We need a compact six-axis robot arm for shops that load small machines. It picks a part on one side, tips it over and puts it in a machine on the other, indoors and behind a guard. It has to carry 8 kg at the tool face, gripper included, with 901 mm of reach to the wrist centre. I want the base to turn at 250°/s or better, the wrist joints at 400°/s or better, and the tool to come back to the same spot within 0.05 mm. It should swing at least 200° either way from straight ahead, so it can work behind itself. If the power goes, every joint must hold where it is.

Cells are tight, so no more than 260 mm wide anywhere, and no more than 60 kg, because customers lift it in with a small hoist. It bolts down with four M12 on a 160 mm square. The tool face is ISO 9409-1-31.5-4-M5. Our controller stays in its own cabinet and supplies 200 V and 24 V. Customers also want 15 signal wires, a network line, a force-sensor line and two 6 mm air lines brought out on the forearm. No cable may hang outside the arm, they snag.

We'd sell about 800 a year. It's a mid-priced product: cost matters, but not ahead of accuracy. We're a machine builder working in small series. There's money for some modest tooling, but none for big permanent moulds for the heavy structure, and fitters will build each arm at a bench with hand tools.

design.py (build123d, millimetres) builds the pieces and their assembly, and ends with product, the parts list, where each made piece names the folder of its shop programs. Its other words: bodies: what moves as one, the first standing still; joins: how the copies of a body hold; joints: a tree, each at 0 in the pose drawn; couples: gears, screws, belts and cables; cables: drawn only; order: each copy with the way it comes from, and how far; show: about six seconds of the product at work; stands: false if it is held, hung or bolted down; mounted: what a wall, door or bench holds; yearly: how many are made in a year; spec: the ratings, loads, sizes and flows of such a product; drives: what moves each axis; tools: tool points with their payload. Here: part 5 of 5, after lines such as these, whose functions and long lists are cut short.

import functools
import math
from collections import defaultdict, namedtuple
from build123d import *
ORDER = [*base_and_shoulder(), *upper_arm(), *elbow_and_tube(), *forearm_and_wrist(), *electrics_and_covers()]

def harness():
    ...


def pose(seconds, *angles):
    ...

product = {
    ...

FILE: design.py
    # Drivers, brake outputs, contactors and the two-channel stop circuit are in the controller's cabinet; a stop removes motor and brake power.
    # So are the mains breaker and each motor's overload trip. The arm works behind a guard.
    # Rails, from the controller unless another source is named:
    #   motor phases 200 V, power connector, rated / peak: J1 and J2 5.7 / 20 A each on pins of 23 A and plugs of 25 A;
    #     J3 2.1 / 7.4 A and J4 to J6 1.1 / 3.9 A each on pins and plugs of 7.5 A
    #   brakes 24 V, power connector: J1 and J2 0.42 A, J3 0.36 A, J4 to J6 0.3 A each; the brake release socket is wired across them
    #   converter 24 V 0.2 A and lamp 24 V 20 mA, signal connector, on a line that a stop leaves live
    #   encoders and gyro board 5 V 0.7 A, from the converter on the battery board, joined to their leads at the signal connector
    #   encoder backup 3.6 V 0.2 mA, from the battery board's cell alone, joined to the encoder leads at the signal connector;
    #     the encoders warn at 3.1 V, and another core lets the controller read the cell
    # Cables, in the order listed:
    #   J1, J2, J3: an orange lead each (U, V, W, earth, brake pair) and a green one (5 V, 0 V, backup, data pair) to the motor's two plugs
    #   gyro board: a grey lead with 5 V, 0 V and a data pair
    #   J4: orange and green; lamp: two cores; J5 and J6: orange and green
    #   user lines: 15 wires to the hood, network and force sensor to the sockets in the scoops, two 6 mm air tubes to the elbows
    #   brake release socket to power connector
    #   earth from the power connector to the base and to the connector plate; the other links are earthed through their motors' leads
    #   battery board to signal connector: 24 V in, 5 V out, 0 V, backup, and the core that reads the cell
    # The harness is made up on the connector plate and threaded from the base: every far end has a plug that passes the sleeves and trunnions on its way.
    # Each lead is drawn as one round cable along its shortest way; the harness has loose cores and slack where it twists
    "cables": harness(),
    "order": ORDER,
    "show": [pose(1.2, 45, -35, 5, 0, -60, 45), pose(0.6, 45, -58, 8, 0, -40, 45), pose(0.6, 45, -35, 5, 0, -60, 45),
             pose(1.6, -75, 20, -10, 110, 75, -180), pose(0.9, -75, -35, 45, 180, 10, -320), pose(1.3, 0, 0, 0, 0, 0, 0)],
    "stands": False,
    "mounted": ["Base-1"],
    "spec": {"grams": 52600, "size": [840, None, 970], "mates": [["Tool flange-1", "PCD 31.5"], ["Base-1", "holes 160"]]},
}
